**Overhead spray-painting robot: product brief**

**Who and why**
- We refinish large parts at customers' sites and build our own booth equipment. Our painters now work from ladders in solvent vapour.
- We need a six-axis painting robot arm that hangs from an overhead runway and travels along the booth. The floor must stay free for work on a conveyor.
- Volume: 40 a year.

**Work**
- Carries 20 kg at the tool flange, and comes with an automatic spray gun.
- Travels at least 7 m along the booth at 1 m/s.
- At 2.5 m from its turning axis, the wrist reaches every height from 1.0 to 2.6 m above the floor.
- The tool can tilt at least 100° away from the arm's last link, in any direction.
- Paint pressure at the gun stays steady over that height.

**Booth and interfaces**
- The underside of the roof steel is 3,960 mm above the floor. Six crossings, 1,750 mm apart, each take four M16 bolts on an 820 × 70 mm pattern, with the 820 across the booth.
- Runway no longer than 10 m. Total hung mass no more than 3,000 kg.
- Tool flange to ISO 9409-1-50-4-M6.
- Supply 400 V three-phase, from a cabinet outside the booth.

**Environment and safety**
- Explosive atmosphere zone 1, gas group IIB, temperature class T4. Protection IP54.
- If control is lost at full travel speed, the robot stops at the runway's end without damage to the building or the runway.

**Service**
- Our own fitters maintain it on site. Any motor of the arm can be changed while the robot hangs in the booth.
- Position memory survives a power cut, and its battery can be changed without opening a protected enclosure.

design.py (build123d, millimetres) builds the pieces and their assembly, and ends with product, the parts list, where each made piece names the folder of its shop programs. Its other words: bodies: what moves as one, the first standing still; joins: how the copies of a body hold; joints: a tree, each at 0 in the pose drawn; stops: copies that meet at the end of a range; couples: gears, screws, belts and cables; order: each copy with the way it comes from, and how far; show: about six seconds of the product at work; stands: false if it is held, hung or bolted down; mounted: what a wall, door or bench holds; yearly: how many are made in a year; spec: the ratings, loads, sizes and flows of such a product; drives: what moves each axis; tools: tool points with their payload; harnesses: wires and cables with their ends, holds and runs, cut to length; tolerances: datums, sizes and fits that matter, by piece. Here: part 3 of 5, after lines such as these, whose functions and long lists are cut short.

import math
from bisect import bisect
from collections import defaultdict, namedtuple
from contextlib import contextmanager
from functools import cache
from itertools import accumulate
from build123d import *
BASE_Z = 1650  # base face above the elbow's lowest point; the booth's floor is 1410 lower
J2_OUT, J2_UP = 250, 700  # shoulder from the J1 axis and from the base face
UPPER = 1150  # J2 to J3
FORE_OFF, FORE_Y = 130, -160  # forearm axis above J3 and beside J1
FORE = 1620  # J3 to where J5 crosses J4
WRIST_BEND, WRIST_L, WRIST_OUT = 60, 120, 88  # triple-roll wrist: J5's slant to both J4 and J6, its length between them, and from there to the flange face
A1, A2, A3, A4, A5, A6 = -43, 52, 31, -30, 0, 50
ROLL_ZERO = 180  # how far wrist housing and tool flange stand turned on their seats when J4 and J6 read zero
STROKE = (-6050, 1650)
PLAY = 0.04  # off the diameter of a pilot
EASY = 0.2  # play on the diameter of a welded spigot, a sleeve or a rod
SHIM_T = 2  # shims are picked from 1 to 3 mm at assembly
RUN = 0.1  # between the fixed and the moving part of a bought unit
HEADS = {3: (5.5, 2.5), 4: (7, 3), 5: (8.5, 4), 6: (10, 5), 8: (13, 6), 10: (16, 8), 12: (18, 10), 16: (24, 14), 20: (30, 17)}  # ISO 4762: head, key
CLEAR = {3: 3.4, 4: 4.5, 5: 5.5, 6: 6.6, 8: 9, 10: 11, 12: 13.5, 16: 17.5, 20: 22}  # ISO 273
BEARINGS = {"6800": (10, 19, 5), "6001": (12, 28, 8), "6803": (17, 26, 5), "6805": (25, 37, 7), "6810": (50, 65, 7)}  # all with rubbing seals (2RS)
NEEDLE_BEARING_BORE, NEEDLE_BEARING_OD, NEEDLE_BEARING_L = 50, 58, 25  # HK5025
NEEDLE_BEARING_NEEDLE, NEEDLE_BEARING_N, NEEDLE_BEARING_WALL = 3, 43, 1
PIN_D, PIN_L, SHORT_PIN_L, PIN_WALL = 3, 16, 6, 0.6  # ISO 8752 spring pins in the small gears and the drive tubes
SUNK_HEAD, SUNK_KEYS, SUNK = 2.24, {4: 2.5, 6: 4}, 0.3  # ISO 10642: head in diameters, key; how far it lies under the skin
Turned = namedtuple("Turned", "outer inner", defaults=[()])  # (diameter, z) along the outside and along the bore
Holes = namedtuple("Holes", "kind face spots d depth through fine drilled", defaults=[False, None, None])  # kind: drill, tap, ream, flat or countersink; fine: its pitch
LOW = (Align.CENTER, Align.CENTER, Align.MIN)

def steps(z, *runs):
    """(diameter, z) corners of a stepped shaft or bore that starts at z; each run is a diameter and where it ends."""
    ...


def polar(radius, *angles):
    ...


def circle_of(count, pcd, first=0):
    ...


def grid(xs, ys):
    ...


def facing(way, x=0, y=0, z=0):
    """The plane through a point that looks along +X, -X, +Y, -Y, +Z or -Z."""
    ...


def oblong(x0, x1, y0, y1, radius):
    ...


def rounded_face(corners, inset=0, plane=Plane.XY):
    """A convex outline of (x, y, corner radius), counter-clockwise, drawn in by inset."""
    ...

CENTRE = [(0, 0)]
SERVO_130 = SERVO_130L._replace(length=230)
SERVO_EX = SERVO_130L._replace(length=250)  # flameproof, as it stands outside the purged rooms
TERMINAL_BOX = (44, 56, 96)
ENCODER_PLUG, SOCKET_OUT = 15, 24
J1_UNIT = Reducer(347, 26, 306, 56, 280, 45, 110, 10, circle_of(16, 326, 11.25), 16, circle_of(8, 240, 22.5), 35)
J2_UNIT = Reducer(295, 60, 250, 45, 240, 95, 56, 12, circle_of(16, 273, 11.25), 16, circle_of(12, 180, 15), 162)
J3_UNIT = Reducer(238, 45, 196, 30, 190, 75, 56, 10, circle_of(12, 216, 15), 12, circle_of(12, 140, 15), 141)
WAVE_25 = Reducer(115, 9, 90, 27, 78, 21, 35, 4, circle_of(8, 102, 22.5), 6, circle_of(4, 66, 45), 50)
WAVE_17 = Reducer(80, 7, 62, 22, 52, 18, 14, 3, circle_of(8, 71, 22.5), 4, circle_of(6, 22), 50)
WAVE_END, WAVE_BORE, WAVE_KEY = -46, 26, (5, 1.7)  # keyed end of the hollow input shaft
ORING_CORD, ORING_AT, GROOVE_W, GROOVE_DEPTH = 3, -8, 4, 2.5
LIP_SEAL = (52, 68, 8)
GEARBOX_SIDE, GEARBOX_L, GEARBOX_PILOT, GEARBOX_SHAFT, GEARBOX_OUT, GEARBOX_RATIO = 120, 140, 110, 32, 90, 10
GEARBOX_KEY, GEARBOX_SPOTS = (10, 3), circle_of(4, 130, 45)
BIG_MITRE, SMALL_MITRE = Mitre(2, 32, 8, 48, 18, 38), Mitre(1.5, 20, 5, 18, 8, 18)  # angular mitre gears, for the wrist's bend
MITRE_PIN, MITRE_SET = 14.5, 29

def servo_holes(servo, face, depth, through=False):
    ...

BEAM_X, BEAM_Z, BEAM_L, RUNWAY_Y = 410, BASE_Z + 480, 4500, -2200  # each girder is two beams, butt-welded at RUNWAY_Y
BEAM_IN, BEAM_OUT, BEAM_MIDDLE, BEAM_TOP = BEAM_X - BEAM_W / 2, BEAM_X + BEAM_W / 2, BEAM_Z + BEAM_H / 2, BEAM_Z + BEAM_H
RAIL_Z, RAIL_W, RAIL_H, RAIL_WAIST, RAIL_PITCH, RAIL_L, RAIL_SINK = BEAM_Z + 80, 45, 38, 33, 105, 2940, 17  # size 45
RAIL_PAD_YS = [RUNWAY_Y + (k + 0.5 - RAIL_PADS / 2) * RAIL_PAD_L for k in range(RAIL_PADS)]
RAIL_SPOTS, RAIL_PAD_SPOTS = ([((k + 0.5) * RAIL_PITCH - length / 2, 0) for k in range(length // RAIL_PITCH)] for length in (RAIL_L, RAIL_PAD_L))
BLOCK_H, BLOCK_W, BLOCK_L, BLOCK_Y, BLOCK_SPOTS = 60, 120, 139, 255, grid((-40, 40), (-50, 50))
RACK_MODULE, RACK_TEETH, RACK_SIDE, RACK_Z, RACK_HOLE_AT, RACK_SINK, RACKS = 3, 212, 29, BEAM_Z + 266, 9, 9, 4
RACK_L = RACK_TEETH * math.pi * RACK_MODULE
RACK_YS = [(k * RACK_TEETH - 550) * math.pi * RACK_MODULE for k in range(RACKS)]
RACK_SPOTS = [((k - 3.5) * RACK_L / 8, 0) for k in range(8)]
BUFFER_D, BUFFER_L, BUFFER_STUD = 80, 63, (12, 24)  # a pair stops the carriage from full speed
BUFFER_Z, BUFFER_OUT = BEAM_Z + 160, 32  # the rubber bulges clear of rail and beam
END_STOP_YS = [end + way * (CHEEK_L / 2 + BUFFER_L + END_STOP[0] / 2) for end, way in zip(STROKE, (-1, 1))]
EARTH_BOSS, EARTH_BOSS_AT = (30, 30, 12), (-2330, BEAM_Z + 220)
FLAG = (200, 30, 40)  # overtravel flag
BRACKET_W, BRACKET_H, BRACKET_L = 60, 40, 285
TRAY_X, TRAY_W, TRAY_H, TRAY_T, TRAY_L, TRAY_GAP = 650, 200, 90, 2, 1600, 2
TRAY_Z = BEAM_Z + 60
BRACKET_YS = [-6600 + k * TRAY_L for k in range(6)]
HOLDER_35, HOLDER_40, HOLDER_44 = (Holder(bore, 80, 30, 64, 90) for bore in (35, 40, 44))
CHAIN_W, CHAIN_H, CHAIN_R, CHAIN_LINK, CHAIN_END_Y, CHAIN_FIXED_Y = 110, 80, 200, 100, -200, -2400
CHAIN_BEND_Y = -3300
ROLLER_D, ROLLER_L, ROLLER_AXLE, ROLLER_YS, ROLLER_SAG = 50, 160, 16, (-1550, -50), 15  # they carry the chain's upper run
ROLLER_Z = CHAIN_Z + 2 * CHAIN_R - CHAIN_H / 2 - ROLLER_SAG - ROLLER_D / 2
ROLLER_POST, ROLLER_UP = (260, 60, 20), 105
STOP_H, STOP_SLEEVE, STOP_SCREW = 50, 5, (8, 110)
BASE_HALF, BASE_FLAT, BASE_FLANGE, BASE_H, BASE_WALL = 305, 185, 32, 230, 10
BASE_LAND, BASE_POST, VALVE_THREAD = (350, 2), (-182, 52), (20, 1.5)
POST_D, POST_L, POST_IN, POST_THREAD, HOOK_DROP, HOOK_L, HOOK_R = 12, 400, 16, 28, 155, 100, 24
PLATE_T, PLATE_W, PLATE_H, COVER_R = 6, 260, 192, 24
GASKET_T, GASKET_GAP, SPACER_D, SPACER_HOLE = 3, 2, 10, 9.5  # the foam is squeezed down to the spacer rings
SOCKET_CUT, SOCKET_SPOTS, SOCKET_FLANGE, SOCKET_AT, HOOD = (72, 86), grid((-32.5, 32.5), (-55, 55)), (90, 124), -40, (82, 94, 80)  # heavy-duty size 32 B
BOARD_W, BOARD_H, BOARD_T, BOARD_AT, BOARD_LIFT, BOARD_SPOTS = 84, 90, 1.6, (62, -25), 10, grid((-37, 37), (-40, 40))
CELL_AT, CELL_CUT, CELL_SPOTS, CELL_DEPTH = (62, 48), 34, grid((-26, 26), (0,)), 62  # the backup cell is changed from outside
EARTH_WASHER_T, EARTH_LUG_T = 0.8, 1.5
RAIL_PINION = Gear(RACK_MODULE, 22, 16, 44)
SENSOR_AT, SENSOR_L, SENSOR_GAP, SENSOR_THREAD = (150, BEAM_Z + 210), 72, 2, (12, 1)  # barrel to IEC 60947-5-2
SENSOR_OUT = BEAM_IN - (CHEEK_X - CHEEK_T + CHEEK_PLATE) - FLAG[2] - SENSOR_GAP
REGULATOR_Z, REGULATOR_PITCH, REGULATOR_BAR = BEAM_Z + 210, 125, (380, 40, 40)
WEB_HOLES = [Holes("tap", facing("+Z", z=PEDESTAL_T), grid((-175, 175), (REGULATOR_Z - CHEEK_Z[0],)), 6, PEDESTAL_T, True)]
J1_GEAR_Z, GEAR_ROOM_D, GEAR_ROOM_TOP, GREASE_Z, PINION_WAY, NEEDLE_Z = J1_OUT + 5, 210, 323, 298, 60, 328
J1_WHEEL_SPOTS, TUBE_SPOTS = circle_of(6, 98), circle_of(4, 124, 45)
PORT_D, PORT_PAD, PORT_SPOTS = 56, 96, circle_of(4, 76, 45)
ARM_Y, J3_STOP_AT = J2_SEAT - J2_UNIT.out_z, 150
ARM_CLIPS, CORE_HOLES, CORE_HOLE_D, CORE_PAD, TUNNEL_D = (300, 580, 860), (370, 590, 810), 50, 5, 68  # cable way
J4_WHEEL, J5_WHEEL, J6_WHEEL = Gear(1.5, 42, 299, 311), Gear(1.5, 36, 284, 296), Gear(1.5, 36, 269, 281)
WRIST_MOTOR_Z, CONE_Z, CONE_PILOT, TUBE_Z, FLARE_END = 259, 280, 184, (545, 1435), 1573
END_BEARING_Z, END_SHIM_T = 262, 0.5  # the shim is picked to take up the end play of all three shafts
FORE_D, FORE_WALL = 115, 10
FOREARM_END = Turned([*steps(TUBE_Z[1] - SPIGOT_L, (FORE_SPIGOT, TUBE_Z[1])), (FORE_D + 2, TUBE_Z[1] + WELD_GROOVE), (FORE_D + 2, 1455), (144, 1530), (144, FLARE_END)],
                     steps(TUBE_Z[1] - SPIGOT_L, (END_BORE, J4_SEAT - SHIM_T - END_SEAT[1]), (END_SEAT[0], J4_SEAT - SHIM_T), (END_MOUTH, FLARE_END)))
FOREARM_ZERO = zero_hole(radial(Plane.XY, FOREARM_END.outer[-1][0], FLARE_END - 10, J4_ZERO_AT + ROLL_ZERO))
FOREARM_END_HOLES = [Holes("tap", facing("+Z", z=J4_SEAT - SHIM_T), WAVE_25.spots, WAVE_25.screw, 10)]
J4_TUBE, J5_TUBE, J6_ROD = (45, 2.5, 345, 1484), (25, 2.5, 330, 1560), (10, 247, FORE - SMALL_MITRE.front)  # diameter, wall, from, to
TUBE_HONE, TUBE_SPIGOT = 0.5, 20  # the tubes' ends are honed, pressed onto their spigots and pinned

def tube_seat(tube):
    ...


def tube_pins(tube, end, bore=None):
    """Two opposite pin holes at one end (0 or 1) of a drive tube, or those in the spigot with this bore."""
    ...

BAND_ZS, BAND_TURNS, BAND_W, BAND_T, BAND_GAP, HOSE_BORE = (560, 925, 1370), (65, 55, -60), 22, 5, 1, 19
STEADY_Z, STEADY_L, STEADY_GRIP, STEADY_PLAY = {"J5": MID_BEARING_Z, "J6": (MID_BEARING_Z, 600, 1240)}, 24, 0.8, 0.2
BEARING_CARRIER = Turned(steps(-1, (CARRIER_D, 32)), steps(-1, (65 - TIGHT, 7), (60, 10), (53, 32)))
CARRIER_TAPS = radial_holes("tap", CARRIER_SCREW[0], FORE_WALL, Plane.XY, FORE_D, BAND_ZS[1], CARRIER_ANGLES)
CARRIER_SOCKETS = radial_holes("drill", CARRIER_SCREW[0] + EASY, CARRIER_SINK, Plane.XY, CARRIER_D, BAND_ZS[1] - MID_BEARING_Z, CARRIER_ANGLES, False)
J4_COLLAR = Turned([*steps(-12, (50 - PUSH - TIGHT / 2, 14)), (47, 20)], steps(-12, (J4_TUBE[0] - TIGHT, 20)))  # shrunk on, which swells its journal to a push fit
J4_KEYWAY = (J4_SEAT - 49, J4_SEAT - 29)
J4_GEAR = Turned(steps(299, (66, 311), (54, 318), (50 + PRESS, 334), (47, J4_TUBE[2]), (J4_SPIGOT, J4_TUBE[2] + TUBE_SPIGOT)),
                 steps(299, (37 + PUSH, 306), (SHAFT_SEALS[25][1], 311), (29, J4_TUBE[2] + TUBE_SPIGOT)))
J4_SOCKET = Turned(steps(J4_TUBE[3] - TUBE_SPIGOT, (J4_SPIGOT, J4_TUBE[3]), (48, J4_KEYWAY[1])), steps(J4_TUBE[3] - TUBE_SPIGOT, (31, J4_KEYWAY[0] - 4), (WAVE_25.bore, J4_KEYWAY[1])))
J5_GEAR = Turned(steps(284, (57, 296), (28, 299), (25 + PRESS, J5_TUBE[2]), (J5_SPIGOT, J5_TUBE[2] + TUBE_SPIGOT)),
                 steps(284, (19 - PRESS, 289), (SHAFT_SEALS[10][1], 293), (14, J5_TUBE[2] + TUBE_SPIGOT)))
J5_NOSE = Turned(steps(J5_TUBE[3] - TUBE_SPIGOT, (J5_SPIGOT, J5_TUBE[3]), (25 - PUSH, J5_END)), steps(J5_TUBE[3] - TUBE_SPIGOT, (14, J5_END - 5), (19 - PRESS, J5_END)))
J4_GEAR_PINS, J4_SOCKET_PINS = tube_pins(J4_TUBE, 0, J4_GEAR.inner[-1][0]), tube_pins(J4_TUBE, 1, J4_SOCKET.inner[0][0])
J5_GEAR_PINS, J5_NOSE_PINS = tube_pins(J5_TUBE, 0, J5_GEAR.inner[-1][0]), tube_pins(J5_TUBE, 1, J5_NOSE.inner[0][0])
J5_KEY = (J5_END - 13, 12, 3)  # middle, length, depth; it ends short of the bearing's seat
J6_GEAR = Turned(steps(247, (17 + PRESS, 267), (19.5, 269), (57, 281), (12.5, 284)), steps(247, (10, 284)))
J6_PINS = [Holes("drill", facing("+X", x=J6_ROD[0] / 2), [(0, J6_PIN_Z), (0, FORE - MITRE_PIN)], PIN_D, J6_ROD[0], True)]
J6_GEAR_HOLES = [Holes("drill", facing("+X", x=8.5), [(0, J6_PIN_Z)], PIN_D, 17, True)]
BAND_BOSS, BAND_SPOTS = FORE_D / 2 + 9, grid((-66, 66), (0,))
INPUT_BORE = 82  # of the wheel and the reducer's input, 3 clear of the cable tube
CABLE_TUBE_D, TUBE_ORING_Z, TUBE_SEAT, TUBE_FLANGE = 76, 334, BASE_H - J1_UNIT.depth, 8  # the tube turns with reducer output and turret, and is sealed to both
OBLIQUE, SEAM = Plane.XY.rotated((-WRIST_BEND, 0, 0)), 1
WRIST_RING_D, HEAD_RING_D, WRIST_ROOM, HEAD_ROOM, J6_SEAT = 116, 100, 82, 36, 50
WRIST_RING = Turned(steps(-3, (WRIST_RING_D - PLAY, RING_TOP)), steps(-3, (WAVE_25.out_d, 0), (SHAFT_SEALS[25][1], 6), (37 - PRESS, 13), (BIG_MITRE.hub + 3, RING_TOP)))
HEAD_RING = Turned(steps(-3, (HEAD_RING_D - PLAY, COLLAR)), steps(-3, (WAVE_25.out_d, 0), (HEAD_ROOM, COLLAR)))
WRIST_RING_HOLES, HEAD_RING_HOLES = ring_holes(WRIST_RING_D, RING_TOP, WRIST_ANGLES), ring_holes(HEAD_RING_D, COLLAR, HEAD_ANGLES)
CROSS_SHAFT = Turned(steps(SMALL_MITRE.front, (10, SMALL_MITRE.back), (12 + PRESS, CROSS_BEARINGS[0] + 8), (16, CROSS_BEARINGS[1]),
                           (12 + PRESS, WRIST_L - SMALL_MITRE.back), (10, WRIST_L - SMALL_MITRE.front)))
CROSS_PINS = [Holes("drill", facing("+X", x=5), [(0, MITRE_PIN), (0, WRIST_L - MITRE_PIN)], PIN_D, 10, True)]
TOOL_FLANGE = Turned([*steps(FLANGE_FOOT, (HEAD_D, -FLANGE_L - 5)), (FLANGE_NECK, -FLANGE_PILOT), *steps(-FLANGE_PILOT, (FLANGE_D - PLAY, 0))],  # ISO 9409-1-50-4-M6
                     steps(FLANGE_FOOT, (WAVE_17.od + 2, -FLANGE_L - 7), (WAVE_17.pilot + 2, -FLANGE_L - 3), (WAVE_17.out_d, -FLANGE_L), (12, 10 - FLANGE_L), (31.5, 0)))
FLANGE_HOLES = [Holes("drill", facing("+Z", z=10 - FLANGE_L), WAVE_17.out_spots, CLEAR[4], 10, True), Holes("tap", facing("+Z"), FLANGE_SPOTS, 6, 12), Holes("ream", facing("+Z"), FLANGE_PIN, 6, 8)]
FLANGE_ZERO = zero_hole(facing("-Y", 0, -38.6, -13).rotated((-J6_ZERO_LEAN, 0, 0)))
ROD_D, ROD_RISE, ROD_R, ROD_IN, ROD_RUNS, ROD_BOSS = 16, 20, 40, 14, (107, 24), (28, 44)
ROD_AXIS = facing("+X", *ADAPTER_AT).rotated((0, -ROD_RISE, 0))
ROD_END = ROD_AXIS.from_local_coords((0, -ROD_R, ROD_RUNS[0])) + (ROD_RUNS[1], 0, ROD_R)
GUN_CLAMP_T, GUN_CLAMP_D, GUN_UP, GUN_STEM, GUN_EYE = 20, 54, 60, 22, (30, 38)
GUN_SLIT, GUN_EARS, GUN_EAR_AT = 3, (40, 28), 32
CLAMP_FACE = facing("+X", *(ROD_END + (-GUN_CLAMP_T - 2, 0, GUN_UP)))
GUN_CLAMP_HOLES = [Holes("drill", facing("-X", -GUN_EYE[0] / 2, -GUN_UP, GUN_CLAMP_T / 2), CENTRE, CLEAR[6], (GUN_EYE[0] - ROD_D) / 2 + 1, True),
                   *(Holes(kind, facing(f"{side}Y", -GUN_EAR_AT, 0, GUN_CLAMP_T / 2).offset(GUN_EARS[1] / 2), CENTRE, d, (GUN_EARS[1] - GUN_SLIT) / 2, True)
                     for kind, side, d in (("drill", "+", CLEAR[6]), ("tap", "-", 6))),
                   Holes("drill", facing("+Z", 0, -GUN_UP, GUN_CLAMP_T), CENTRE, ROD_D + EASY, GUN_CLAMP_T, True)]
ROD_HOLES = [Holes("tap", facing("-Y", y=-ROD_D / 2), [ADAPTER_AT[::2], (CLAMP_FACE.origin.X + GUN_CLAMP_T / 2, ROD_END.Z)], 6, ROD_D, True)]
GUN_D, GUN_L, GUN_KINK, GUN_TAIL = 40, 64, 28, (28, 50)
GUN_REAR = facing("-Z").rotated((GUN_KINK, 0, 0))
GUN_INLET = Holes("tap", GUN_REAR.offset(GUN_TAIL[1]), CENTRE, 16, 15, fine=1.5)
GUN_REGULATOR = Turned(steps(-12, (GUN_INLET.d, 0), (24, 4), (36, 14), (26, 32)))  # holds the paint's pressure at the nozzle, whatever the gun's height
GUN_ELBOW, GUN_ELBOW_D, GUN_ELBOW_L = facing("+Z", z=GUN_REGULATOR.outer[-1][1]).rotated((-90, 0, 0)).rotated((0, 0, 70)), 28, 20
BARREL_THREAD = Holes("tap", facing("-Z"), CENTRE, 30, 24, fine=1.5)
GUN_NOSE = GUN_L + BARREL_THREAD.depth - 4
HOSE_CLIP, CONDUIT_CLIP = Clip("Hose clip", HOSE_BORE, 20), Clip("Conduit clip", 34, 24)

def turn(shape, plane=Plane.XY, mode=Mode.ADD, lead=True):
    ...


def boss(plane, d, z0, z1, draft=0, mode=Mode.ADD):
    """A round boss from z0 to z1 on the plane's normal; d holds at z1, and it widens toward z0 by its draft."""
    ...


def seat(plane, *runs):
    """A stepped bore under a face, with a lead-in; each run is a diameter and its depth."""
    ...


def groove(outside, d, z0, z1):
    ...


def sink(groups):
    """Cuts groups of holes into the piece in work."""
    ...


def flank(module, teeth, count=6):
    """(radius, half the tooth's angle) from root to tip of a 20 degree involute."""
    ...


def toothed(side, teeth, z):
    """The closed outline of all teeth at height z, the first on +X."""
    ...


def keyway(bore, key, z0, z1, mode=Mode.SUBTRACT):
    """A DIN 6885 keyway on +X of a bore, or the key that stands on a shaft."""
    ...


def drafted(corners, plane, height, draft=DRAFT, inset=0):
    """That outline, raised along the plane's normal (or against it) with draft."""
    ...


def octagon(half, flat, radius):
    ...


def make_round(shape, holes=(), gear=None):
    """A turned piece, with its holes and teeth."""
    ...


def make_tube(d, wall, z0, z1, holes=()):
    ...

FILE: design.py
def honed_ends(tube):
    return [(tube[2], tube[2] + TUBE_SPIGOT + 2), (tube[3] - TUBE_SPIGOT - 2, tube[3])]


def make_drive_tube(size):
    with BuildPart() as tube:
        add(make_tube(*size))
        for z0, z1 in honed_ends(size):
            boss(Plane.XY, tube_seat(size), z0, z1, mode=Mode.SUBTRACT)
        sink(tube_pins(size, 0) + tube_pins(size, 1))
    return tube.part


def make_forearm_tube():
    return make_tube(FORE_D, FORE_WALL, *TUBE_Z, CARRIER_TAPS)


def make_forearm_end():
    return make_round(FOREARM_END, [*FOREARM_END_HOLES, FOREARM_ZERO])


def make_bearing_carrier():
    return make_round(BEARING_CARRIER, CARRIER_SOCKETS)


def make_j4_collar():
    return make_round(J4_COLLAR)


def make_j4_gear():
    return make_round(J4_GEAR, J4_GEAR_PINS, J4_WHEEL)


def make_j4_tube():
    return make_drive_tube(J4_TUBE)


def make_j4_socket():
    with BuildPart() as socket:
        turn(J4_SOCKET)
        keyway(WAVE_25.bore, WAVE_KEY, *J4_KEYWAY)
        sink(J4_SOCKET_PINS)
    return socket.part


def make_j5_gear():
    return make_round(J5_GEAR, J5_GEAR_PINS, J5_WHEEL)


def make_j5_tube():
    return make_drive_tube(J5_TUBE)


def make_j5_nose():
    middle, length, depth = J5_KEY
    with BuildPart() as nose:
        turn(J5_NOSE)
        with BuildSketch(facing("+X", J5_TUBE[0] / 2 - depth, 0, middle)):
            SlotOverall(length, WAVE_KEY[0], rotation=90)
        extrude(amount=depth + 1, mode=Mode.SUBTRACT)
        sink(J5_NOSE_PINS)
    return nose.part


def make_j6_gear():
    return make_round(J6_GEAR, J6_GEAR_HOLES, J6_WHEEL)


def make_j6_shaft():
    with BuildPart() as shaft:
        boss(Plane.XY, *J6_ROD)
        sink(J6_PINS)
    return shaft.part


def make_wrist_ring():
    return make_round(WRIST_RING, WRIST_RING_HOLES)

def make_head_ring():
    return make_round(HEAD_RING, HEAD_RING_HOLES)


def make_wrist_shim():
    """Takes up the length of the welded forearm, and so sets the mesh of the mitre gears."""
    with BuildPart() as shim:
        with BuildSketch():
            Circle(WAVE_25.od / 2)
            Circle((WAVE_25.pilot + 0.5) / 2, mode=Mode.SUBTRACT)
            with Locations(*WAVE_25.spots):
                Circle(CLEAR[WAVE_25.screw] / 2, mode=Mode.SUBTRACT)
        extrude(amount=SHIM_T)
    return shim.part


def make_cross_shaft():
    return make_round(CROSS_SHAFT, CROSS_PINS)


def make_tool_flange():
    return make_round(TOOL_FLANGE, [*FLANGE_HOLES, FLANGE_ZERO])


def make_gun_rod():
    with BuildPart() as rod:
        with BuildLine(Plane.XZ) as path:
            rise = PolarLine(tuple(ROD_AXIS.offset(-ROD_IN).origin)[::2], ROD_IN + ROD_RUNS[0], ROD_RISE)
            knee = JernArc(rise @ 1, rise % 1, ROD_R, -ROD_RISE)
            Line(knee @ 1, ROD_END)
        sweep(Face(Wire.make_circle(ROD_D / 2, ROD_AXIS.offset(-ROD_IN))), path.wire())
        sink(ROD_HOLES)
    return rod.part


def make_gun_clamp(holes=True):
    with BuildPart() as clamp:
        with BuildSketch():
            Circle(GUN_CLAMP_D / 2)
            Rectangle(GUN_STEM, GUN_UP, align=(Align.CENTER, Align.MAX))
            with Locations((0, -GUN_UP)):
                RectangleRounded(*GUN_EYE, 12)
            RectangleRounded(*GUN_EARS, 2, align=(Align.MAX, Align.CENTER))
            Circle(GUN_D / 2 + RUN / 2, mode=Mode.SUBTRACT)
            Rectangle(GUN_EARS[0] + 1, GUN_SLIT, align=(Align.MAX, Align.CENTER), mode=Mode.SUBTRACT)
        extrude(amount=GUN_CLAMP_T)
        sink(GUN_CLAMP_HOLES if holes else ())
    return clamp.part


# ================================================================ Bought parts

def hex_socket(across, top, depth):
    extrude(Face(Wire.make_polygon([(x, y, top) for x, y in circle_of(6, across / math.cos(math.pi / 6))])), depth, dir=(0, 0, -1), mode=Mode.SUBTRACT)


def make_cap_screw(d, length):
    head, key = HEADS[d]
    with BuildPart() as screw:
        turn(Turned(steps(-length, (d, 0), (head, d))), lead=False)
        hex_socket(key, d, 0.55 * d)
    return screw.part


def make_sunk_screw(d, length):
    head = SUNK_HEAD * d
    with BuildPart() as screw:
        turn(Turned([*steps(-length, (d, (d - head) / 2)), (head, 0)]), lead=False)
        hex_socket(SUNK_KEYS[d], 0, 0.4 * d)
    return screw.part


def make_set_screw(d, length):
    with BuildPart() as screw:
        boss(Plane.XY, d, -length, 0)
        hex_socket(d / 2, 0, d / 2)
    return screw.part


def make_pin(d, length):
    with BuildPart() as pin:
        Cylinder(d / 2, length, align=LOW)
    return pin.part


def make_spring_pin(length):
    with BuildPart() as pin:
        Cylinder(PIN_D / 2, length, align=LOW)
        chamfer(pin.edges().filter_by(GeomType.CIRCLE), PIN_WALL / 2)
        Hole(PIN_D / 2 - PIN_WALL)
        Box(PIN_D, 0.36, length, align=(Align.MIN, Align.CENTER, Align.MIN), mode=Mode.SUBTRACT)
    return pin.part


def make_lock_nut():
    with BuildPart() as nut:  # ISO 4035 M12
        with BuildSketch():
            RegularPolygon(9, 6, major_radius=False)
            Circle(POST_D / 2, mode=Mode.SUBTRACT)
        extrude(amount=6)
    return nut.part


def make_spacer_ring():
    return make_tube(SPACER_D, 1.8, 0, GASKET_GAP)


def make_bearing_shim():
    return make_tube(25.8, 1.9, 0, END_SHIM_T)


def make_key():
    with BuildPart() as key:
        with BuildSketch():
            SlotOverall(J5_KEY[1], WAVE_KEY[0], rotation=90)
        extrude(amount=WAVE_KEY[0] - 0.1)
    return key.part


def make_bearing(size, outer):
    bore, od, width = BEARINGS[size]
    race = bore + 0.32 * (od - bore)
    balls = lambda gap: steps(0, (race + gap, 0.3 * width - gap / 2), ((bore + od) / 2 + gap, 0.7 * width + gap / 2), (race + gap, width))
    seat_of = lambda d, corner: [(d + corner, 0), (d, 0.3), (d, width - 0.3), (d + corner, width)]
    with BuildPart() as ring:
        turn(Turned(seat_of(od, -0.6), balls(RUN)) if outer else Turned(balls(0), seat_of(bore, 0.6)), lead=False)
    return ring.part


def make_needle_bearing_cup():
    with BuildPart() as cup:
        Cylinder(NEEDLE_BEARING_OD / 2, NEEDLE_BEARING_L)
        fillet(cup.edges().filter_by(GeomType.CIRCLE), 0.8 * NEEDLE_BEARING_WALL)  # drawn and rolled over
        Cylinder(NEEDLE_BEARING_OD / 2 - NEEDLE_BEARING_WALL, NEEDLE_BEARING_L - 2 * NEEDLE_BEARING_WALL, mode=Mode.SUBTRACT)
        Cylinder(NEEDLE_BEARING_BORE / 2 + 0.2 * NEEDLE_BEARING_NEEDLE, NEEDLE_BEARING_L, mode=Mode.SUBTRACT)  # the lips keep the cage in
    return Pos(0, 0, NEEDLE_BEARING_L / 2) * cup.part


def make_needle_bearing_needles():
    middle, room = (NEEDLE_BEARING_BORE + NEEDLE_BEARING_NEEDLE) / 2, NEEDLE_BEARING_L - 2 * NEEDLE_BEARING_WALL
    with BuildPart() as needles:
        Cylinder(middle + 0.25 * NEEDLE_BEARING_NEEDLE, room - 0.2)  # the cage
        Cylinder(middle - 0.2 * NEEDLE_BEARING_NEEDLE, room, mode=Mode.SUBTRACT)
        with PolarLocations(middle, NEEDLE_BEARING_N):
            Cylinder(NEEDLE_BEARING_NEEDLE / 2 - 0.01, room - 0.4 * NEEDLE_BEARING_NEEDLE - 0.6)
    return Pos(0, 0, NEEDLE_BEARING_L / 2) * needles.part


def make_lip_seal(bore, od, width):
    back = bore + (od - bore) / 4
    with BuildPart() as seal:
        turn(Turned(steps(0, (od, width)), [(back, 0), (bore, width / 4), (bore, 3 * width / 8), (back, width)]), lead=False)
    return seal.part


ORINGS = {"J1": J1_UNIT.pilot, "J2": J2_UNIT.pilot, "J3": J3_UNIT.pilot, "tube": CABLE_TUBE_D}  # the bores that they seal


def make_oring(bore):
    with BuildPart() as ring:
        Torus((bore + ORING_CORD) / 2 - GROOVE_DEPTH, ORING_CORD / 2)
    return ring.part


def servo_sockets(servo):
    """Mouths of the power and the encoder socket: angled on the side of the large motors, on the back of the small ones."""
    if servo.side > 100:
        return [facing("+Y", servo.side / 2 + 20, SOCKET_OUT + TERMINAL_BOX[1] / 2 * (servo is SERVO_EX), back - servo.length) for back in (75, 25)]
    return [facing("-Z", 0, y, -servo.length - 12) for y in (-14, 15)]


def servo_rotor(servo, gap=0):
    core, end = 0.48 * servo.side, 0.22 * servo.length - servo.length
    return Turned(steps(end - gap, (0.7 * servo.side + 2 * gap, end + 6 + gap), (0.6 * servo.shaft + 2 * gap, end + 0.16 * servo.length - gap),
                        (core + 2 * gap, -servo.flange - 15 + gap), (servo.shaft + 2 * gap, servo.shaft_l)))


def make_servo(servo):
    """AC servo motor: flange, stator, brake and encoder cap."""
    stator, brake = 0.62 * servo.length, 0.82 * servo.length
    spots = circle_of(4, servo.pcd, 45)
    with BuildPart() as motor:
        with BuildSketch():
            RectangleRounded(servo.side, servo.side, 0.06 * servo.side)
            Circle(servo.pcd / 2 + HEADS[servo.screw][0] * 0.7, mode=Mode.INTERSECT)
            with Locations(*spots):
                Circle(CLEAR[servo.screw] / 2, mode=Mode.SUBTRACT)
        extrude(amount=-servo.flange)
        flat = (servo.pcd / 2 - HEADS[servo.screw][0] * 0.7) * math.sqrt(2) - servo.side / 2
        for inset, z0, z1 in ((0, servo.flange, stator), (1.5, stator, stator + 3), (0, stator + 3, brake), (3, brake, servo.length)):
            extrude(rounded_face(octagon(servo.side / 2, flat, 6), inset, Plane.XY.offset(-z1)), z1 - z0)
        boss(Plane.XY, servo.pilot - PLAY, 0, servo.pilot_h)
        if servo is SERVO_EX:  # its cables enter a terminal box through glands
            with Locations((servo.side / 2 - 4, 0, -servo.length + 2)):
                Box(*TERMINAL_BOX, align=(Align.MIN, Align.CENTER, Align.MIN))
        for mouth, plug in zip(servo_sockets(servo), (servo.plug, ENCODER_PLUG)):
            if servo.side > 100:
                boss(facing("+X", 0, 0, mouth.origin.Z), plug - 4, servo.side / 2 - 4, mouth.origin.X)
            boss(mouth, plug, -SOCKET_OUT - plug / 2 if servo.side > 100 else -13, 0)
        turn(servo_rotor(servo, RUN / 2), mode=Mode.SUBTRACT, lead=False)
    return motor.part


def shaft_thread(servo):
    return [Holes("tap", facing("+Z", z=servo.shaft_l), CENTRE, 8, 19)] if servo.side > 100 else []


def make_servo_shaft(servo):
    """Shaft with its key, rotor and brake disc."""
    with BuildPart() as shaft:
        turn(servo_rotor(servo), lead=False)
        keyway(servo.shaft, servo.key, servo.pilot_h + 5, servo.shaft_l - (20 if servo.side > 100 else 2), Mode.ADD)
        sink(shaft_thread(servo))
    return shaft.part


def carrier_line(unit, gap=0):
    """Outside of a reducer's output, which the main bearing holds both ways."""
    waist, race = unit.out_d * 0.8, unit.out_d + (0.3 if unit.od < 200 else 0.15) * (unit.pilot - unit.out_d)
    return steps(-0.8 * unit.depth - gap, (waist + 2 * gap, -gap), (race + 2 * gap, unit.flange * 0.8 + gap), (unit.out_d - PLAY + 2 * gap, unit.out_z))


def input_line(unit, gap=0):
    """Outside of a reducer's input between its ends, with the wave generator or centre gear."""
    return steps(-unit.depth, (unit.bore - PLAY + 2 * gap, -0.6 * unit.depth - gap), (0.7 * unit.out_d + 2 * gap, -0.2 * unit.depth + gap), (unit.bore - PLAY + 2 * gap, unit.out_z))


def output_holes(unit):
    if unit is J1_UNIT:
        return [Holes("drill", facing("+Z", z=unit.out_z), unit.out_spots, CLEAR[unit.out_screw], unit.out_z + unit.depth, True), Holes("tap", facing("-Z", z=-unit.depth), TUBE_SPOTS, 5, 10)]
    return [Holes("tap", facing("+Z", z=unit.out_z), unit.out_spots, unit.out_screw, 1.75 * unit.out_screw)]


def hollow_line(gap=0):
    """Outside of the J1 reducer's output, which runs right through its case."""
    unit = J1_UNIT
    return steps(-unit.depth, (unit.out_d - PLAY + 2 * gap, -30 - gap), (unit.out_d + 12 + 2 * gap, 15 + gap), (unit.out_d - PLAY + 2 * gap, unit.out_z))


def make_reducer_case(unit):
    cycloidal = unit.od > 200
    with BuildPart() as case:
        turn(Turned(steps(-unit.depth, (unit.pilot - PLAY, 0), (unit.od, unit.flange), *([] if cycloidal else [(unit.pilot, unit.out_z - 4)]))))
        turn(Turned(hollow_line(RUN / 2) if unit is J1_UNIT else carrier_line(unit, RUN / 2)), mode=Mode.SUBTRACT, lead=False)
        boss(Plane.XY, unit.bore + RUN, -unit.depth, 0, mode=Mode.SUBTRACT)
        if cycloidal:
            groove(unit.pilot, unit.pilot - 2 * GROOVE_DEPTH, ORING_AT - GROOVE_W / 2, ORING_AT + GROOVE_W / 2)
        sink([Holes("drill", facing("+Z", z=unit.flange), unit.spots, CLEAR[unit.screw], unit.flange, True)])
    return case.part


def make_reducer_output(unit):
    with BuildPart() as output:
        turn(Turned(hollow_line() if unit is J1_UNIT else carrier_line(unit)), lead=False)
        if unit in (J2_UNIT, J3_UNIT):
            turn(Turned(steps(-unit.depth, (unit.bore, 0), (SUN_D + RUN, unit.out_z))), mode=Mode.SUBTRACT, lead=False)
        else:
            turn(Turned(input_line(unit, RUN / 2)[:4 if unit is WAVE_17 else 6]), mode=Mode.SUBTRACT, lead=False)
        sink(output_holes(unit))
    return output.part


SUN_D, SUN_GAP = 30, 6  # input gear of J2 and J3, and its distance from the motor's face
CENTRE_GEAR_HOLES = [Holes("tap", facing("+Z", z=J1_GEAR_Z - BASE_H), J1_WHEEL_SPOTS, 6, 14)]


def make_j1_reducer_input():
    with BuildPart() as gear:
        low, top = 2 - J1_UNIT.depth, J1_GEAR_Z - BASE_H
        turn(Turned([(J1_UNIT.bore - PLAY, low), *input_line(J1_UNIT)[1:-1], (J1_UNIT.bore - PLAY, top)], steps(low, (INPUT_BORE, top))), lead=False)
        sink(CENTRE_GEAR_HOLES)
    return gear.part


def make_input_gear(servo, reach):
    """The keyed input gear of a cycloidal reducer; z counts from the motor's face."""
    with BuildPart() as gear:
        turn(Turned(steps(SUN_GAP, (LIP_SEAL[0], servo.shaft_l + 8), (SUN_D, reach)), steps(SUN_GAP, (servo.shaft, servo.shaft_l), (9, servo.shaft_l + 20), (15, reach))))
        keyway(servo.shaft, servo.key, SUN_GAP, servo.shaft_l)
    return gear.part


def make_wave_input():
    top, bearing_seat = WAVE_25.out_z - 1, BEARINGS["6001"][1] + PLAY
    with BuildPart() as shaft:
        turn(Turned([(WAVE_25.bore - PLAY, WAVE_END), *input_line(WAVE_25)[1:-1], (WAVE_25.bore - PLAY, top)],
                    steps(WAVE_END, (bearing_seat, WAVE_END + 8), (WAVE_BORE, top - 8), (bearing_seat, top))), lead=False)
        with Locations((WAVE_25.bore / 2 + WAVE_KEY[1], 0, WAVE_END + 1)):
            Box(3, WAVE_KEY[0] - 0.02, 15, align=(Align.MAX, Align.CENTER, Align.MIN))
    return shaft.part


def make_j6_reducer_input():
    with BuildPart() as shaft:
        turn(Turned([*steps(SMALL_MITRE.front - J6_SEAT, (10, SMALL_MITRE.back - J6_SEAT), (WAVE_17.bore - PLAY, 0))[:3], *input_line(WAVE_17)[1:4]]), lead=False)
        boss(facing("+X", z=MITRE_PIN - J6_SEAT), PIN_D, -6, 6, mode=Mode.SUBTRACT)
    return shaft.part


GEARBOX_HOLES = [Holes("tap", facing("+Z"), GEARBOX_SPOTS, 8, 16), servo_holes(SERVO_130, facing("-Z", z=-GEARBOX_L), 16)]


def gearbox_output(gap=0):
    return Turned(steps(-70 - gap, (90 + 2 * gap, -30 + gap), (GEARBOX_SHAFT + 8 + 2 * gap, GEARBOX_OUT - RAIL_PINION.z1 + 1), (GEARBOX_SHAFT, GEARBOX_OUT)))


def gearbox_input(gap=0):
    return Turned(steps(12 - GEARBOX_L - gap, (56 + 2 * gap, -70.5 + gap)))


def make_rail_gearbox():
    with BuildPart() as case:
        for side, z0, z1 in ((GEARBOX_SIDE, -24, 0), (SERVO_130.side, -GEARBOX_L, 35 - GEARBOX_L)):
            extrude(rounded_face(oblong(-side / 2, side / 2, -side / 2, side / 2, 8), 0, Plane.XY.offset(z0)), z1 - z0)
        boss(Plane.XY, GEARBOX_SIDE - 4, -GEARBOX_L, 0)
        boss(Plane.XY, GEARBOX_PILOT - PLAY, 0, 10)
        seat(facing("-Z", z=-GEARBOX_L), (SERVO_130.pilot, 6), (36, 14))
        for room in (gearbox_output(RUN / 2), gearbox_input(RUN / 2)):
            turn(room, mode=Mode.SUBTRACT, lead=False)
        sink(GEARBOX_HOLES)
    return case.part


def make_rail_gearbox_output():
    with BuildPart() as shaft:
        turn(gearbox_output(), lead=False)
        keyway(GEARBOX_SHAFT, GEARBOX_KEY, GEARBOX_OUT - 41, GEARBOX_OUT - 1, Mode.ADD)
    return shaft.part


def make_rail_gearbox_input():
    with BuildPart() as hub:
        turn(gearbox_input(), lead=False)
        boss(Plane.XY, SERVO_130.shaft, -GEARBOX_L, 58 - GEARBOX_L, mode=Mode.SUBTRACT)
        keyway(SERVO_130.shaft, SERVO_130.key, -GEARBOX_L, 58 - GEARBOX_L)
    return hub.part


def mitre_holes(bore):
    return [Holes("tap", facing("+X", BIG_MITRE.hub / 2, 0, MITRE_SET), CENTRE, 4, (BIG_MITRE.hub - bore) / 2, True)]


def make_mitre(mitre, bore):
    """Straight angular mitre gear with its apex at the origin and its hub toward +Z."""
    radius, (cos, sin) = mitre.module * mitre.teeth / 2, polar(1, 90 - WRIST_BEND / 2)[0]
    cone, virtual = radius / sin, mitre.teeth / cos
    spot = lambda along, up: (2 * along * (radius + up * cos), along * (cone * cos - up * sin))
    heel = [(*spot(1, r - radius / cos), half / cos) for r, half in flank(mitre.module, virtual, 3)]
    side = [(d / 2 / z, half) for d, z, half in heel]
    toe, root = 1 - mitre.face / cone, -1.25 * mitre.module
    with BuildPart() as gear:
        add(Solid.make_loft([toothed([(r * z, half) for r, half in side], mitre.teeth, z) for z in (0.25 * radius, 0.85 * radius)], ruled=True))
        rim = [spot(toe, 2 * root), spot(toe, 1.2 * mitre.module), spot(1, 1.2 * mitre.module), spot(1, 1.6 * root)]
        turn(Turned([(rim[0][0] - 2, mitre.front), *rim[1:]]), mode=Mode.INTERSECT, lead=False)
        boss(Plane.XY, mitre.hub, mitre.front + 2, mitre.back)
        boss(Plane.XY, bore, 0, mitre.back, mode=Mode.SUBTRACT)
        if mitre is BIG_MITRE:
            keyway(bore, WAVE_KEY, 0, mitre.back)
            sink(mitre_holes(bore))
        else:
            boss(facing("+X", z=MITRE_PIN), PIN_D, -mitre.hub / 2, mitre.hub / 2, mode=Mode.SUBTRACT)
    return gear.part


def rail_section(gap=0):
    w, waist = RAIL_W / 2 + gap, RAIL_WAIST / 2 + gap
    half = [(w, 0), (w, 11), (waist, 17), (waist, 22), (w, 28), (w, RAIL_H - 4), (w - 4, RAIL_H + gap)]
    return Face(Wire.make_polygon([(0, y, z) for y, z in half] + [(0, -y, z) for y, z in half[::-1]]))


def make_guide_rail():
    top = facing("+Z", z=RAIL_H)
    with BuildPart() as rail:
        extrude(rail_section(), RAIL_L / 2, both=True)
        sink([Holes("flat", top, RAIL_SPOTS, 20, RAIL_SINK), Holes("drill", top, RAIL_SPOTS, 14, RAIL_H, True)])
    return rail.part


BLOCK_HOLES = [Holes("tap", facing("+Z", z=BLOCK_H), BLOCK_SPOTS, 12, 22, True)]


def make_guide_block():
    with BuildPart() as block:
        with Locations((0, 0, BLOCK_H)):
            Box(100, BLOCK_W, 22, align=(Align.CENTER, Align.CENTER, Align.MAX))
        with Locations((0, 0, 10)):
            Box(BLOCK_L, 84, BLOCK_H - 11, align=LOW)
        extrude(rail_section(RUN / 2), BLOCK_L, both=True, mode=Mode.SUBTRACT)
        sink(BLOCK_HOLES)
    return block.part


def make_rack():
    """Screwed through its side along Z; the teeth point to -Y."""
    pitch, slope, half = math.pi * RACK_MODULE, math.tan(math.radians(20)), RACKS * RACK_L / 2
    line = RACK_HOLE_AT - RACK_SIDE + RACK_MODULE
    tooth = [(side * (pitch / 4 + up * slope), line + up) for side in (-1, 1) for up in (1.25 * RACK_MODULE, -RACK_MODULE)[::-side]]
    edge = [((k + 0.5) * pitch - half + x, y) for k in range(RACKS * RACK_TEETH) for x, y in tooth]
    top, spots = facing("+Z", z=RACK_SIDE), [((k + 0.5) * RACK_L - half + x, y) for k in range(RACKS) for x, y in RACK_SPOTS]
    with BuildPart() as rack:
        extrude(Face(Wire.make_polygon([(-half, RACK_HOLE_AT), (-half, edge[0][1]), *edge, (half, edge[0][1]), (half, RACK_HOLE_AT)])), RACK_SIDE, dir=(0, 0, 1))
        sink([Holes("flat", top, spots, 15, RACK_SINK), Holes("drill", top, spots, CLEAR[8], RACK_SIDE, True)])
    return rack.part


def make_buffer():
    return make_round(Turned([*steps(-BUFFER_STUD[1], (BUFFER_STUD[0], 0), (BUFFER_D, BUFFER_L - 8)), (BUFFER_D - 10, BUFFER_L)]))


def make_proximity_switch():
    with BuildPart() as switch:
        turn(Turned(steps(SENSOR_OUT - SENSOR_L, (SENSOR_THREAD[0], SENSOR_OUT))))
        with BuildSketch():  # its lock nut
            RegularPolygon(8.5, 6, major_radius=False)
        extrude(amount=4)
    return switch.part


def make_chain_run(end):
    """One run of the energy chain with its half of the bend: two side bands and their cross bars. Y runs along the tray."""
    half = CHAIN_H / 2
    with BuildPart() as chain:
        for x in (-CHAIN_W / 2, CHAIN_W / 2 - 16):
            with BuildSketch(Plane.YZ.offset(x)), Locations((CHAIN_BEND_Y, 0)):
                with Locations((0, CHAIN_R)):
                    Circle(CHAIN_R + half)
                    Circle(CHAIN_R - half, mode=Mode.SUBTRACT)
                Rectangle(2 * CHAIN_R, 2 * (CHAIN_R - RUN), align=(Align.MAX, Align.CENTER), mode=Mode.INTERSECT)
                Rectangle(end - HOLDER_44.thick / 2 - CHAIN_BEND_Y, CHAIN_H, align=(Align.MIN, Align.CENTER))
            extrude(amount=16)
        links = [Pos(0, y) for y in range(CHAIN_BEND_Y + CHAIN_LINK // 2, end, CHAIN_LINK)]
        links += [Pos(0, CHAIN_BEND_Y, CHAIN_R) * Rot(angle, 0, 0) * Pos(0, 0, CHAIN_R) for angle in (105, 135, 165)]
        with Locations(*links), Locations((0, 0, half - 5), (0, 0, 5 - half)):
            Box(CHAIN_W - 20, 24, 6)
    return chain.part


ROLLER_OUT = TRAY_X - BEAM_OUT - ROLLER_POST[2] - ROLLER_L / 2


def roller_axle(gap=0):
    return steps(-ROLLER_POST[2], (ROLLER_AXLE, 0), (24, ROLLER_OUT - 1), (20 + 2 * gap, ROLLER_OUT + 10 - gap), (32 + 2 * gap, ROLLER_OUT + 22 + gap), (20 + 2 * gap, ROLLER_OUT + ROLLER_L))


def make_roller_axle():
    with BuildPart() as axle:
        turn(Turned(roller_axle()), lead=False)
        hex_socket(8, ROLLER_OUT + ROLLER_L, 8)
    return axle.part


def make_chain_roller():
    with BuildPart() as roller:
        turn(Turned(steps(ROLLER_OUT, (ROLLER_D, ROLLER_OUT + ROLLER_L))))
        turn(Turned(roller_axle(RUN / 2)), mode=Mode.SUBTRACT, lead=False)
    return roller.part


STACKING_INSERT = Holes("tap", facing("+Z", z=HOLDER_40.side), CENTRE, 6, 11)


def holder_holes(holder):
    return Holes("drill", facing("+Z", z=holder.side), grid((-holder.screws / 2, holder.screws / 2), (0,)), CLEAR[6], holder.side, True)


def make_holder(holder, *inserts):
    """Block clamp; the bundle runs along Y."""
    with BuildPart() as clamp:
        with BuildSketch(facing("-Y", z=holder.side / 2)):
            RectangleRounded(holder.side, holder.side, 2)
            Circle(holder.bore / 2, mode=Mode.SUBTRACT)
        extrude(amount=holder.thick / 2, both=True)
        sink([holder_holes(holder), *inserts])
    return clamp.part


PORT_L, PORT_BEND, PORT_SWIVEL, PORT_THREAD, PORT_NECK = 36, 42, 20, 50, 10
PORT_HOLES = [Holes("drill", facing("+Z", z=6), PORT_SPOTS, CLEAR[5], 6, True)]


def make_conduit_fitting():
    return make_round(Turned(steps(0, (90, 6), (52, PORT_L)), steps(0, (HOLDER_35.bore, PORT_L))), PORT_HOLES)


def make_port_flange():
    return make_round(Turned(steps(0, (90, 6), (60, PORT_NECK)), steps(0, (PORT_THREAD, PORT_NECK))), PORT_HOLES)


PORT_MOUTH = Rot(0, 0, -PORT_SWIVEL) * facing("-X", -PORT_BEND, 0, PORT_NECK + 2 + PORT_BEND).location


def make_conduit_elbow():
    """Right-angle fitting; its bend is swivelled toward the base."""
    with BuildPart() as elbow:
        turn(Turned(steps(0, (PORT_THREAD, PORT_NECK), (60, PORT_NECK + 2)), steps(0, (HOLDER_40.bore - 2, PORT_NECK + 2))), lead=False)
        with BuildSketch(Plane(PORT_MOUTH)) as ring:
            Circle(26)
            Circle(HOLDER_40.bore / 2, mode=Mode.SUBTRACT)
        extrude(ring.sketch, PORT_L / 2)
        revolve(ring.sketch, Axis((PORT_MOUTH * Pos(0, PORT_BEND)).position, Plane(PORT_MOUTH).x_dir), 90)
    return elbow.part


def make_clip(size):
    """Eye on an M6 stud; the hoses run along Y."""
    with BuildPart() as clip:
        turn(Turned(steps(-8, (6, 0), (15, size.height - size.bore / 2))), lead=False)
        boss(facing("+Y", z=size.height), size.bore + 7, -8, 8)
        boss(facing("+Y", z=size.height), size.bore, -8, 8, mode=Mode.SUBTRACT)
    return clip.part


BAND_HOLES = [Holes("drill", facing("+X", BAND_GAP + BAND_T), BAND_SPOTS, CLEAR[5], BAND_T, True), Holes("tap", facing("+X", BAND_BOSS), CENTRE, 6, 9, True)]
STRAP_HOLES = [Holes("tap", facing("+X", BAND_GAP + BAND_T), BAND_SPOTS, 5, BAND_T, True)]


def make_pipe_clamp(holes):
    """Half of a two-screw pipe clamp; one half has a nut for the hose clip."""
    with BuildPart() as band:
        with BuildSketch():
            Circle(FORE_D / 2 + BAND_T / 2)
            Rectangle(2 * (BAND_T + BAND_GAP), 2 * (BAND_SPOTS[1][0] + 6))
        extrude(amount=BAND_W / 2, both=True)
        for nut in holes[1:]:
            boss(nut.face, 15, -nut.depth, 0)
        boss(Plane.XY, FORE_D, -BAND_W, BAND_W, mode=Mode.SUBTRACT)
        split(bisect_by=Plane.YZ.offset(BAND_GAP))
        sink(holes)
    return band.part


def make_hose_band():
    return make_pipe_clamp(BAND_HOLES)


def make_band_strap():
    return make_pipe_clamp(STRAP_HOLES)


def make_core_plug():
    with BuildPart() as plug:
        turn(Turned(steps(-10, (CORE_HOLE_D + 1.2, 0), (CORE_HOLE_D + 12, 3))))
        boss(Plane.XY, CORE_HOLE_D - 6, -10, 0, mode=Mode.SUBTRACT)
    return plug.part


def make_tube_plug(w, h, wall):
    corners = oblong(-w / 2, w / 2, -h / 2, h / 2, 2 * wall)
    with BuildPart() as plug:
        extrude(rounded_face(corners), 4)
        extrude(rounded_face(corners, wall), -10)
        extrude(rounded_face(corners, wall + 1.5), -10, mode=Mode.SUBTRACT)
    return plug.part


def make_earth_lock_washer():
    return make_tube(15, 3.3, 0, EARTH_WASHER_T)


def make_steady_bush(tube, shaft):
    """Oiled bush in a rubber jacket, which grips the tube's bore and steadies the shaft in it."""
    return make_round(Turned(steps(0, (tube[0] - 2 * tube[1] + STEADY_GRIP, STEADY_L)), steps(0, (shaft[0] + STEADY_PLAY, STEADY_L))))


DIFFUSER_MOUTH = facing("-Y", 0, -20, 13)


def make_purge_diffuser():
    with BuildPart() as diffuser:
        turn(Turned(steps(-9, (6, 0), (14, 22), (11, 36))))
        boss(DIFFUSER_MOUTH, 11, DIFFUSER_MOUTH.origin.Y, 0)
    return diffuser.part


PURGE_HEAD, PURGE_HEAD_AT = (60, 36, 30), (0, -42, 33)
PURGE_MOUTH = facing("+X", *PURGE_HEAD_AT).offset(PURGE_HEAD[0] / 2 + 12)


def make_purge_valve():
    """Relief valve at the purge air's outlet, with a head that holds the pressure and flow switches."""
    with BuildPart() as valve:
        turn(Turned(steps(-16, (VALVE_THREAD[0], 0), (32, 16), (56, 50), (36, 72))))
        with Locations(PURGE_HEAD_AT):
            Box(*PURGE_HEAD)
        boss(PURGE_MOUTH, 12, -13, 0)
    return valve.part


def make_stop_sleeve(stop):
    return make_tube(stop.d + 2 * STOP_SLEEVE, STOP_SLEEVE - EASY / 2, stop.socket, stop.socket + STOP_H)


def make_cell_holder():
    """Sealed tube for one C cell, with a flange and a screw cap."""
    with BuildPart() as holder:
        with BuildSketch():
            SlotOverall(2 * CELL_SPOTS[1][0] + 16, CELL_CUT + 8)
            with Locations(*CELL_SPOTS):
                Circle(CLEAR[5] / 2, mode=Mode.SUBTRACT)
        extrude(amount=5)
        turn(Turned(steps(-CELL_DEPTH, (CELL_CUT - 1, 6), (CELL_CUT + 2, 18))))
    return holder.part


SOCKET_H, SOCKET_INSERT = 30, (64, 76)


def make_base_socket():
    with BuildPart() as socket:
        with BuildSketch():
            RectangleRounded(*SOCKET_FLANGE, 5)
            with Locations(*SOCKET_SPOTS):
                Circle(CLEAR[5] / 2, mode=Mode.SUBTRACT)
        extrude(amount=5)
        for (w, h), z0, z1 in ((HOOD[:2], 5, SOCKET_H), ((SOCKET_CUT[0] - 2, SOCKET_CUT[1] - 2), -8, 0), (SOCKET_INSERT, SOCKET_H, SOCKET_H + 12)):
            extrude(rounded_face(oblong(-w / 2, w / 2, -h / 2, h / 2, 6), 0, Plane.XY.offset(z0)), z1 - z0)
    return socket.part


def make_base_plug():
    w, h, length = HOOD
    with BuildPart() as hood:
        add(drafted(oblong(-w / 2, w / 2, -h / 2, h / 2, 10), Plane.XY, length - 20, 4))
        boss(Plane.XY, 70, 20, length)
        with BuildSketch():
            RectangleRounded(*SOCKET_INSERT, 6)
        extrude(amount=13, mode=Mode.SUBTRACT)
    return hood.part


def make_standoff():
    with BuildPart() as standoff:
        with BuildSketch():
            RegularPolygon(2.75, 6, major_radius=False)
        extrude(amount=BOARD_LIFT)
        boss(Plane.XY, 3, -PLATE_T, 0)
        boss(Plane.XY, 3, BOARD_LIFT - 7, BOARD_LIFT, mode=Mode.SUBTRACT)
    return standoff.part


def make_gun_body():
    with BuildPart() as gun:
        turn(Turned([(GUN_D - 5, 0), *steps(20, (GUN_D, GUN_L), (BARREL_THREAD.d, GUN_NOSE))]), lead=False)
        Sphere(GUN_D / 2 - 2)
        turn(Turned([(GUN_D - 6, 0), GUN_TAIL]), GUN_REAR, lead=False)
        sink([GUN_INLET])
    return gun.part


def make_gun_regulator():
    """Its hoses enter through a swivelling elbow."""
    with BuildPart() as regulator:
        turn(GUN_REGULATOR)
        with Locations(GUN_ELBOW.origin):
            Sphere(GUN_ELBOW_D / 2 + 1)
        boss(GUN_ELBOW, GUN_ELBOW_D, 0, GUN_ELBOW_L)
    return regulator.part


def make_regulator_block():
    """Manifold with the proportional valves and gauges for paint pilot, atomising and fan air; the paint only passes through."""
    with BuildPart() as block:
        Box(*REGULATOR_BAR, align=LOW)
        for x in (-REGULATOR_PITCH, 0, REGULATOR_PITCH):
            turn(Turned(steps(REGULATOR_BAR[2], (16, 48), (63, 72))), facing("+Z", x))
            turn(Turned(steps(REGULATOR_BAR[1] / 2, (38, 50), (30, 80))), facing("-Y", x, 0, 21))
        sink([Holes("drill", facing("+Z", z=REGULATOR_BAR[2]), [(x, 0) for x, _ in WEB_HOLES[0].spots], CLEAR[6], REGULATOR_BAR[2], True)])
    return block.part


# ================================================================ Frames of the links

HUNG = Pos(0, 0, BASE_Z) * Rot(0, 180, 0)
Links = namedtuple("Links", "turret arm elbow forearm wrist head tool")


def links(j1, j2, j3, j4=0, j5=0, j6=0):
    turret = HUNG * Rot(0, 0, -j1)
    shoulder = turret * Pos(J2_OUT, 0, J2_UP) * Rot(0, j2, 0)
    elbow = shoulder * Pos(0, 0, UPPER) * Rot(0, j3, 0)
    forearm = elbow * Plane((0, FORE_Y, FORE_OFF), (0, 0, 1), (1, 0, 0)).location
    wrist = forearm * Pos(0, 0, FORE) * Rot(0, 0, j4 + ROLL_ZERO)
    head = wrist * OBLIQUE.offset(WRIST_L).location * Rot(0, 0, j5) * Rot(WRIST_BEND, 0, 0)
    return Links(turret, shoulder * Plane((0, ARM_Y, 0), (0, 0, 1), (0, -1, 0)).location, elbow, forearm, wrist, head, head * Pos(0, 0, WRIST_OUT) * Rot(0, 0, j6 + ROLL_ZERO))


TURRET, ARM, ELBOW, FOREARM, WRIST, HEAD, TOOL = links(A1, A2, A3, A4, A5, A6)
CLAMP = TOOL * CLAMP_FACE.location
GUN = CLAMP * Pos(0, 0, GUN_CLAMP_T + 2 - GUN_L)
GUN_FEED = GUN * GUN_INLET.face.location
FLIP = Rot(180, 0, 0)
UP, DOWN = (0, 0, 1), (0, 0, -1)


def point(frame, x=0, y=0, z=0):
    return [round(v, 4) for v in (frame * Pos(x, y, z)).position]


def way(frame, x=0, y=0, z=0):
    return [round(v, 7) for v in (frame * Pos(x, y, z)).position - frame.position]


def lift(z, angle=0):
    return Pos(0, 0, z) * Rot(0, 0, angle)


def upright(normal, x, y, z):
    """A frame that looks along a level normal, with its y pointing up."""
    return Plane((x, y, z), Vector(0, 0, 1).cross(Vector(*normal)), (*normal, 0)).location


# ================================================================ Order of assembly

PLACES, BODIES, JOINS, ORDER, SCREWS, SUNK_SCREWS = defaultdict(list), defaultdict(list), [], [[]], set(), set()


def place(piece, body, where):
    PLACES[piece].append(where)
    BODIES[body].append(f"{piece}-{len(PLACES[piece])}")
    return BODIES[body][-1]


def step(copies, come, travel):
    ORDER[-1].append({"put": list(copies), "from": list(come), "travel": travel} if ORDER[-1] else {"put": list(copies)})
    return copies

def put(piece, body, *places, come=None, travel=150):
    """One step: the copies come in along their own z, unless come says otherwise."""
    return step([place(piece, body, where) for where in places], come or way(places[0], z=1), travel)


def put_unit(parts, come, travel=200):
    return step([place(*part) for part in parts], come, travel)


def join(how, copies, *others):
    JOINS.extend([a, b, how] for a in copies for b in others)
    return copies


def on_holes(frame, holes, z=0):
    return [frame * holes.face.location * Pos(x, y, z) for x, y in holes.spots]


def screw(d, length, body, frame, holes, grip, travel=None):
    """Cap screws in a group of holes, their heads grip above its face."""
    SCREWS.add((d, length))
    return put(f"Screw M{d}x{length}", body, *on_holes(frame, holes, grip), travel=travel or length + 5)


def sunk_screws(d, length, body, frame, *groups):
    SUNK_SCREWS.add((d, length))
    for holes in groups:
        put(f"Countersunk screw M{d}x{length}", body, *on_holes(frame, holes, -SUNK), travel=length + 5)


def bearing(size, where, inner, outer, side=1, travel=40):
    """Fits a ball bearing; inner and outer are each ring's body and, unless it is a push fit, its join and seat."""
    rings = put_unit([(f"Bearing {size} inner", inner[0], where), (f"Bearing {size} outer", outer[0], where)], way(where, z=side), travel)
    for ring, (_, *fit) in zip(rings, (inner, outer)):
        if fit:
            join(fit[0], [ring], fit[1])


def shaft_seal(bore, body, where, housing, side=1, travel=40):
    join("press", put(f"Shaft seal {bore}", body, where, come=way(where, z=side), travel=travel), housing)


def grease_plugs(body, frame, *ports):
    for holes in ports:
        put("Grease plug", body, *on_holes(frame, holes, -1), travel=20)


@contextmanager
def group(name, come, travel):
    """What is built on a bench and then fitted as one."""
    ORDER.append([])
    yield
    made = ORDER.pop()
    ORDER[-1] += [{"group": name, "steps": made}, {"put": [f"@{name}"], "from": list(come), "travel": travel}]


MOTORS = {}


def servo(axis, name, size, body, where, spin=0):
    """Places a motor; spin turns its key from its own +X."""
    parts = put_unit([(name, body, where), (f"{name} shaft", f"{axis} rotor", where * lift(0, spin))], way(where, z=-1), size.shaft_l + 5)
    MOTORS[axis] = (*parts, size, where)
    return where * lift(0, spin)


def pinion(name, size, body, where, come):
    """Slides a pinion onto its key and locks it with a set screw."""
    copy = put(name, body, where, come=come, travel=50)
    length = 6 if size.screw == 6 else 5
    lock = place(f"Set screw M{size.screw}x{length}", body, where * facing("+X", size.bore / 2 + size.key[1] + length, 0, size.screw_z).location)
    ORDER[-1].append({"put": [lock], "path": [way(where, x=(size.gear.module * (size.gear.teeth + 2) - size.bore) / 2 - size.key[1] + RUN), [40 * v for v in come]]})
    return copy[0]


def hold(name, holder, body, where):
    """A block clamp with its two screws."""
    copy = put(name, body, where, travel=120)
    screw(6, holder.screw_l, body, where, holder_holes(holder), 0)
    return {"by": copy[0], "at": point(where, z=holder.side / 2), "along": way(where, y=1)}


def clip(body, where, size=HOSE_CLIP):
    return {"by": put(size.name, body, where, travel=20)[0], "at": point(where, z=size.height), "along": way(where, y=1)}


def port(name, body, frame, holes):
    """A flanged fitting with its screws."""
    where = frame * holes.face.location
    copy = put(name, body, where, travel=40)
    screw(5, 12, body, frame, holes, 6)
    return {"by": copy[0], "at": point(where, z=PORT_L / 2), "along": way(where, z=1)}


def stop_posts(stop, body, frame, holes):
    """Steel posts with a bonded sleeve, a little past the controller's limits; the screws only keep them in their sockets."""
    for where in on_holes(frame, holes):
        post = put(f"{stop.name} post", body, where, travel=stop.socket + 10)
        join("glue", put(f"{stop.name} sleeve", body, where, travel=STOP_H + 5), *post)
    screw(STOP_SCREW[0], STOP_SCREW[1] + stop.point, body, frame, holes, stop.socket + STOP_H)


def plug_ends(name, body, tube, *ends):
    for where in ends:
        join("press", put(name, body, where, travel=20), tube)


def earth_screw(body, frame, holes):
    put("Earth lock washer", body, *on_holes(frame, holes, EARTH_LUG_T))
    screw(8, 12, body, frame, holes, EARTH_WASHER_T + EARTH_LUG_T)
    return on_holes(frame, holes)


HOLDS = {}
WORLD = Location()

# 1. Runway
SIDES = (1, -1)  # the wall's side and the aisle's
BEAMS = {(side, end): put("Beam", "runway", Plane((side * BEAM_X, RUNWAY_Y, BEAM_MIDDLE), (side, 0, 0), (0, 0, side * end)).location)[0] for side in SIDES for end in SIDES}


def beams(side, y, length=0):
    """The beams under something of this length."""
    return [BEAMS[side, end] for end in SIDES if end * (y - RUNWAY_Y) + length / 2 > 0]


def inside(side, y, z, out=0):
    return upright((-side, 0), side * (BEAM_IN - out), y, z)


for side in SIDES:  # MAG welds, as all on the runway and carriage
    join("weld", [BEAMS[side, 1]], BEAMS[side, -1])
    for end in SIDES:
        join("weld", put("Beam cap", "runway", upright((0, end), side * BEAM_X, RUNWAY_Y + end * BEAM_L, BEAM_MIDDLE)), BEAMS[side, end])
    for y in RAIL_PAD_YS:
        join("weld", put("Rail pad", "runway", inside(side, y, RAIL_Z)), *beams(side, y))
for y in RACK_YS:
    join("weld", put("Rack pad", "runway", inside(1, y, RACK_Z)), *beams(1, y))
for end, outward in zip(STROKE, (-1, 1)):
    join("weld", put("Overtravel flag", "runway", inside(-1, end + SENSOR_AT[0] + outward * (FLAG[0] / 2 - 20), SENSOR_AT[1])), *beams(-1, end))
END_PADS = {(side, y): Plane((side * BEAM_IN, y, BUFFER_Z), (0, -end, 0), (-side, 0, 0)).location for side in SIDES for y, end in zip(END_STOP_YS, (-1, 1))}
for (side, y), where in END_PADS.items():
    join("weld", put("End pad", "runway", where), *beams(side, y))
BEAM_EARTH = upright((1, 0), BEAM_OUT, *EARTH_BOSS_AT)
join("weld", put("Earth boss", "runway", BEAM_EARTH), *beams(1, EARTH_BOSS_AT[0]))
for y in BRACKET_YS:
    doubler = join("weld", put("Bracket pad", "runway", upright((1, 0), BEAM_OUT, y, TRAY_Z - BRACKET_H / 2 + 6)), *beams(1, y))
    join("weld", put("Tray bracket", "runway", Pos(BEAM_OUT, y, TRAY_Z - BRACKET_H / 2), come=(1, 0, 0)), *doubler)
ROLLER_POSTS = [Plane((BEAM_OUT, y, ROLLER_Z - ROLLER_UP), UP, (1, 0, 0)).location for y in ROLLER_YS]
for y, where in zip(ROLLER_YS, ROLLER_POSTS):
    join("weld", put("Roller post", "runway", where), *beams(1, y))
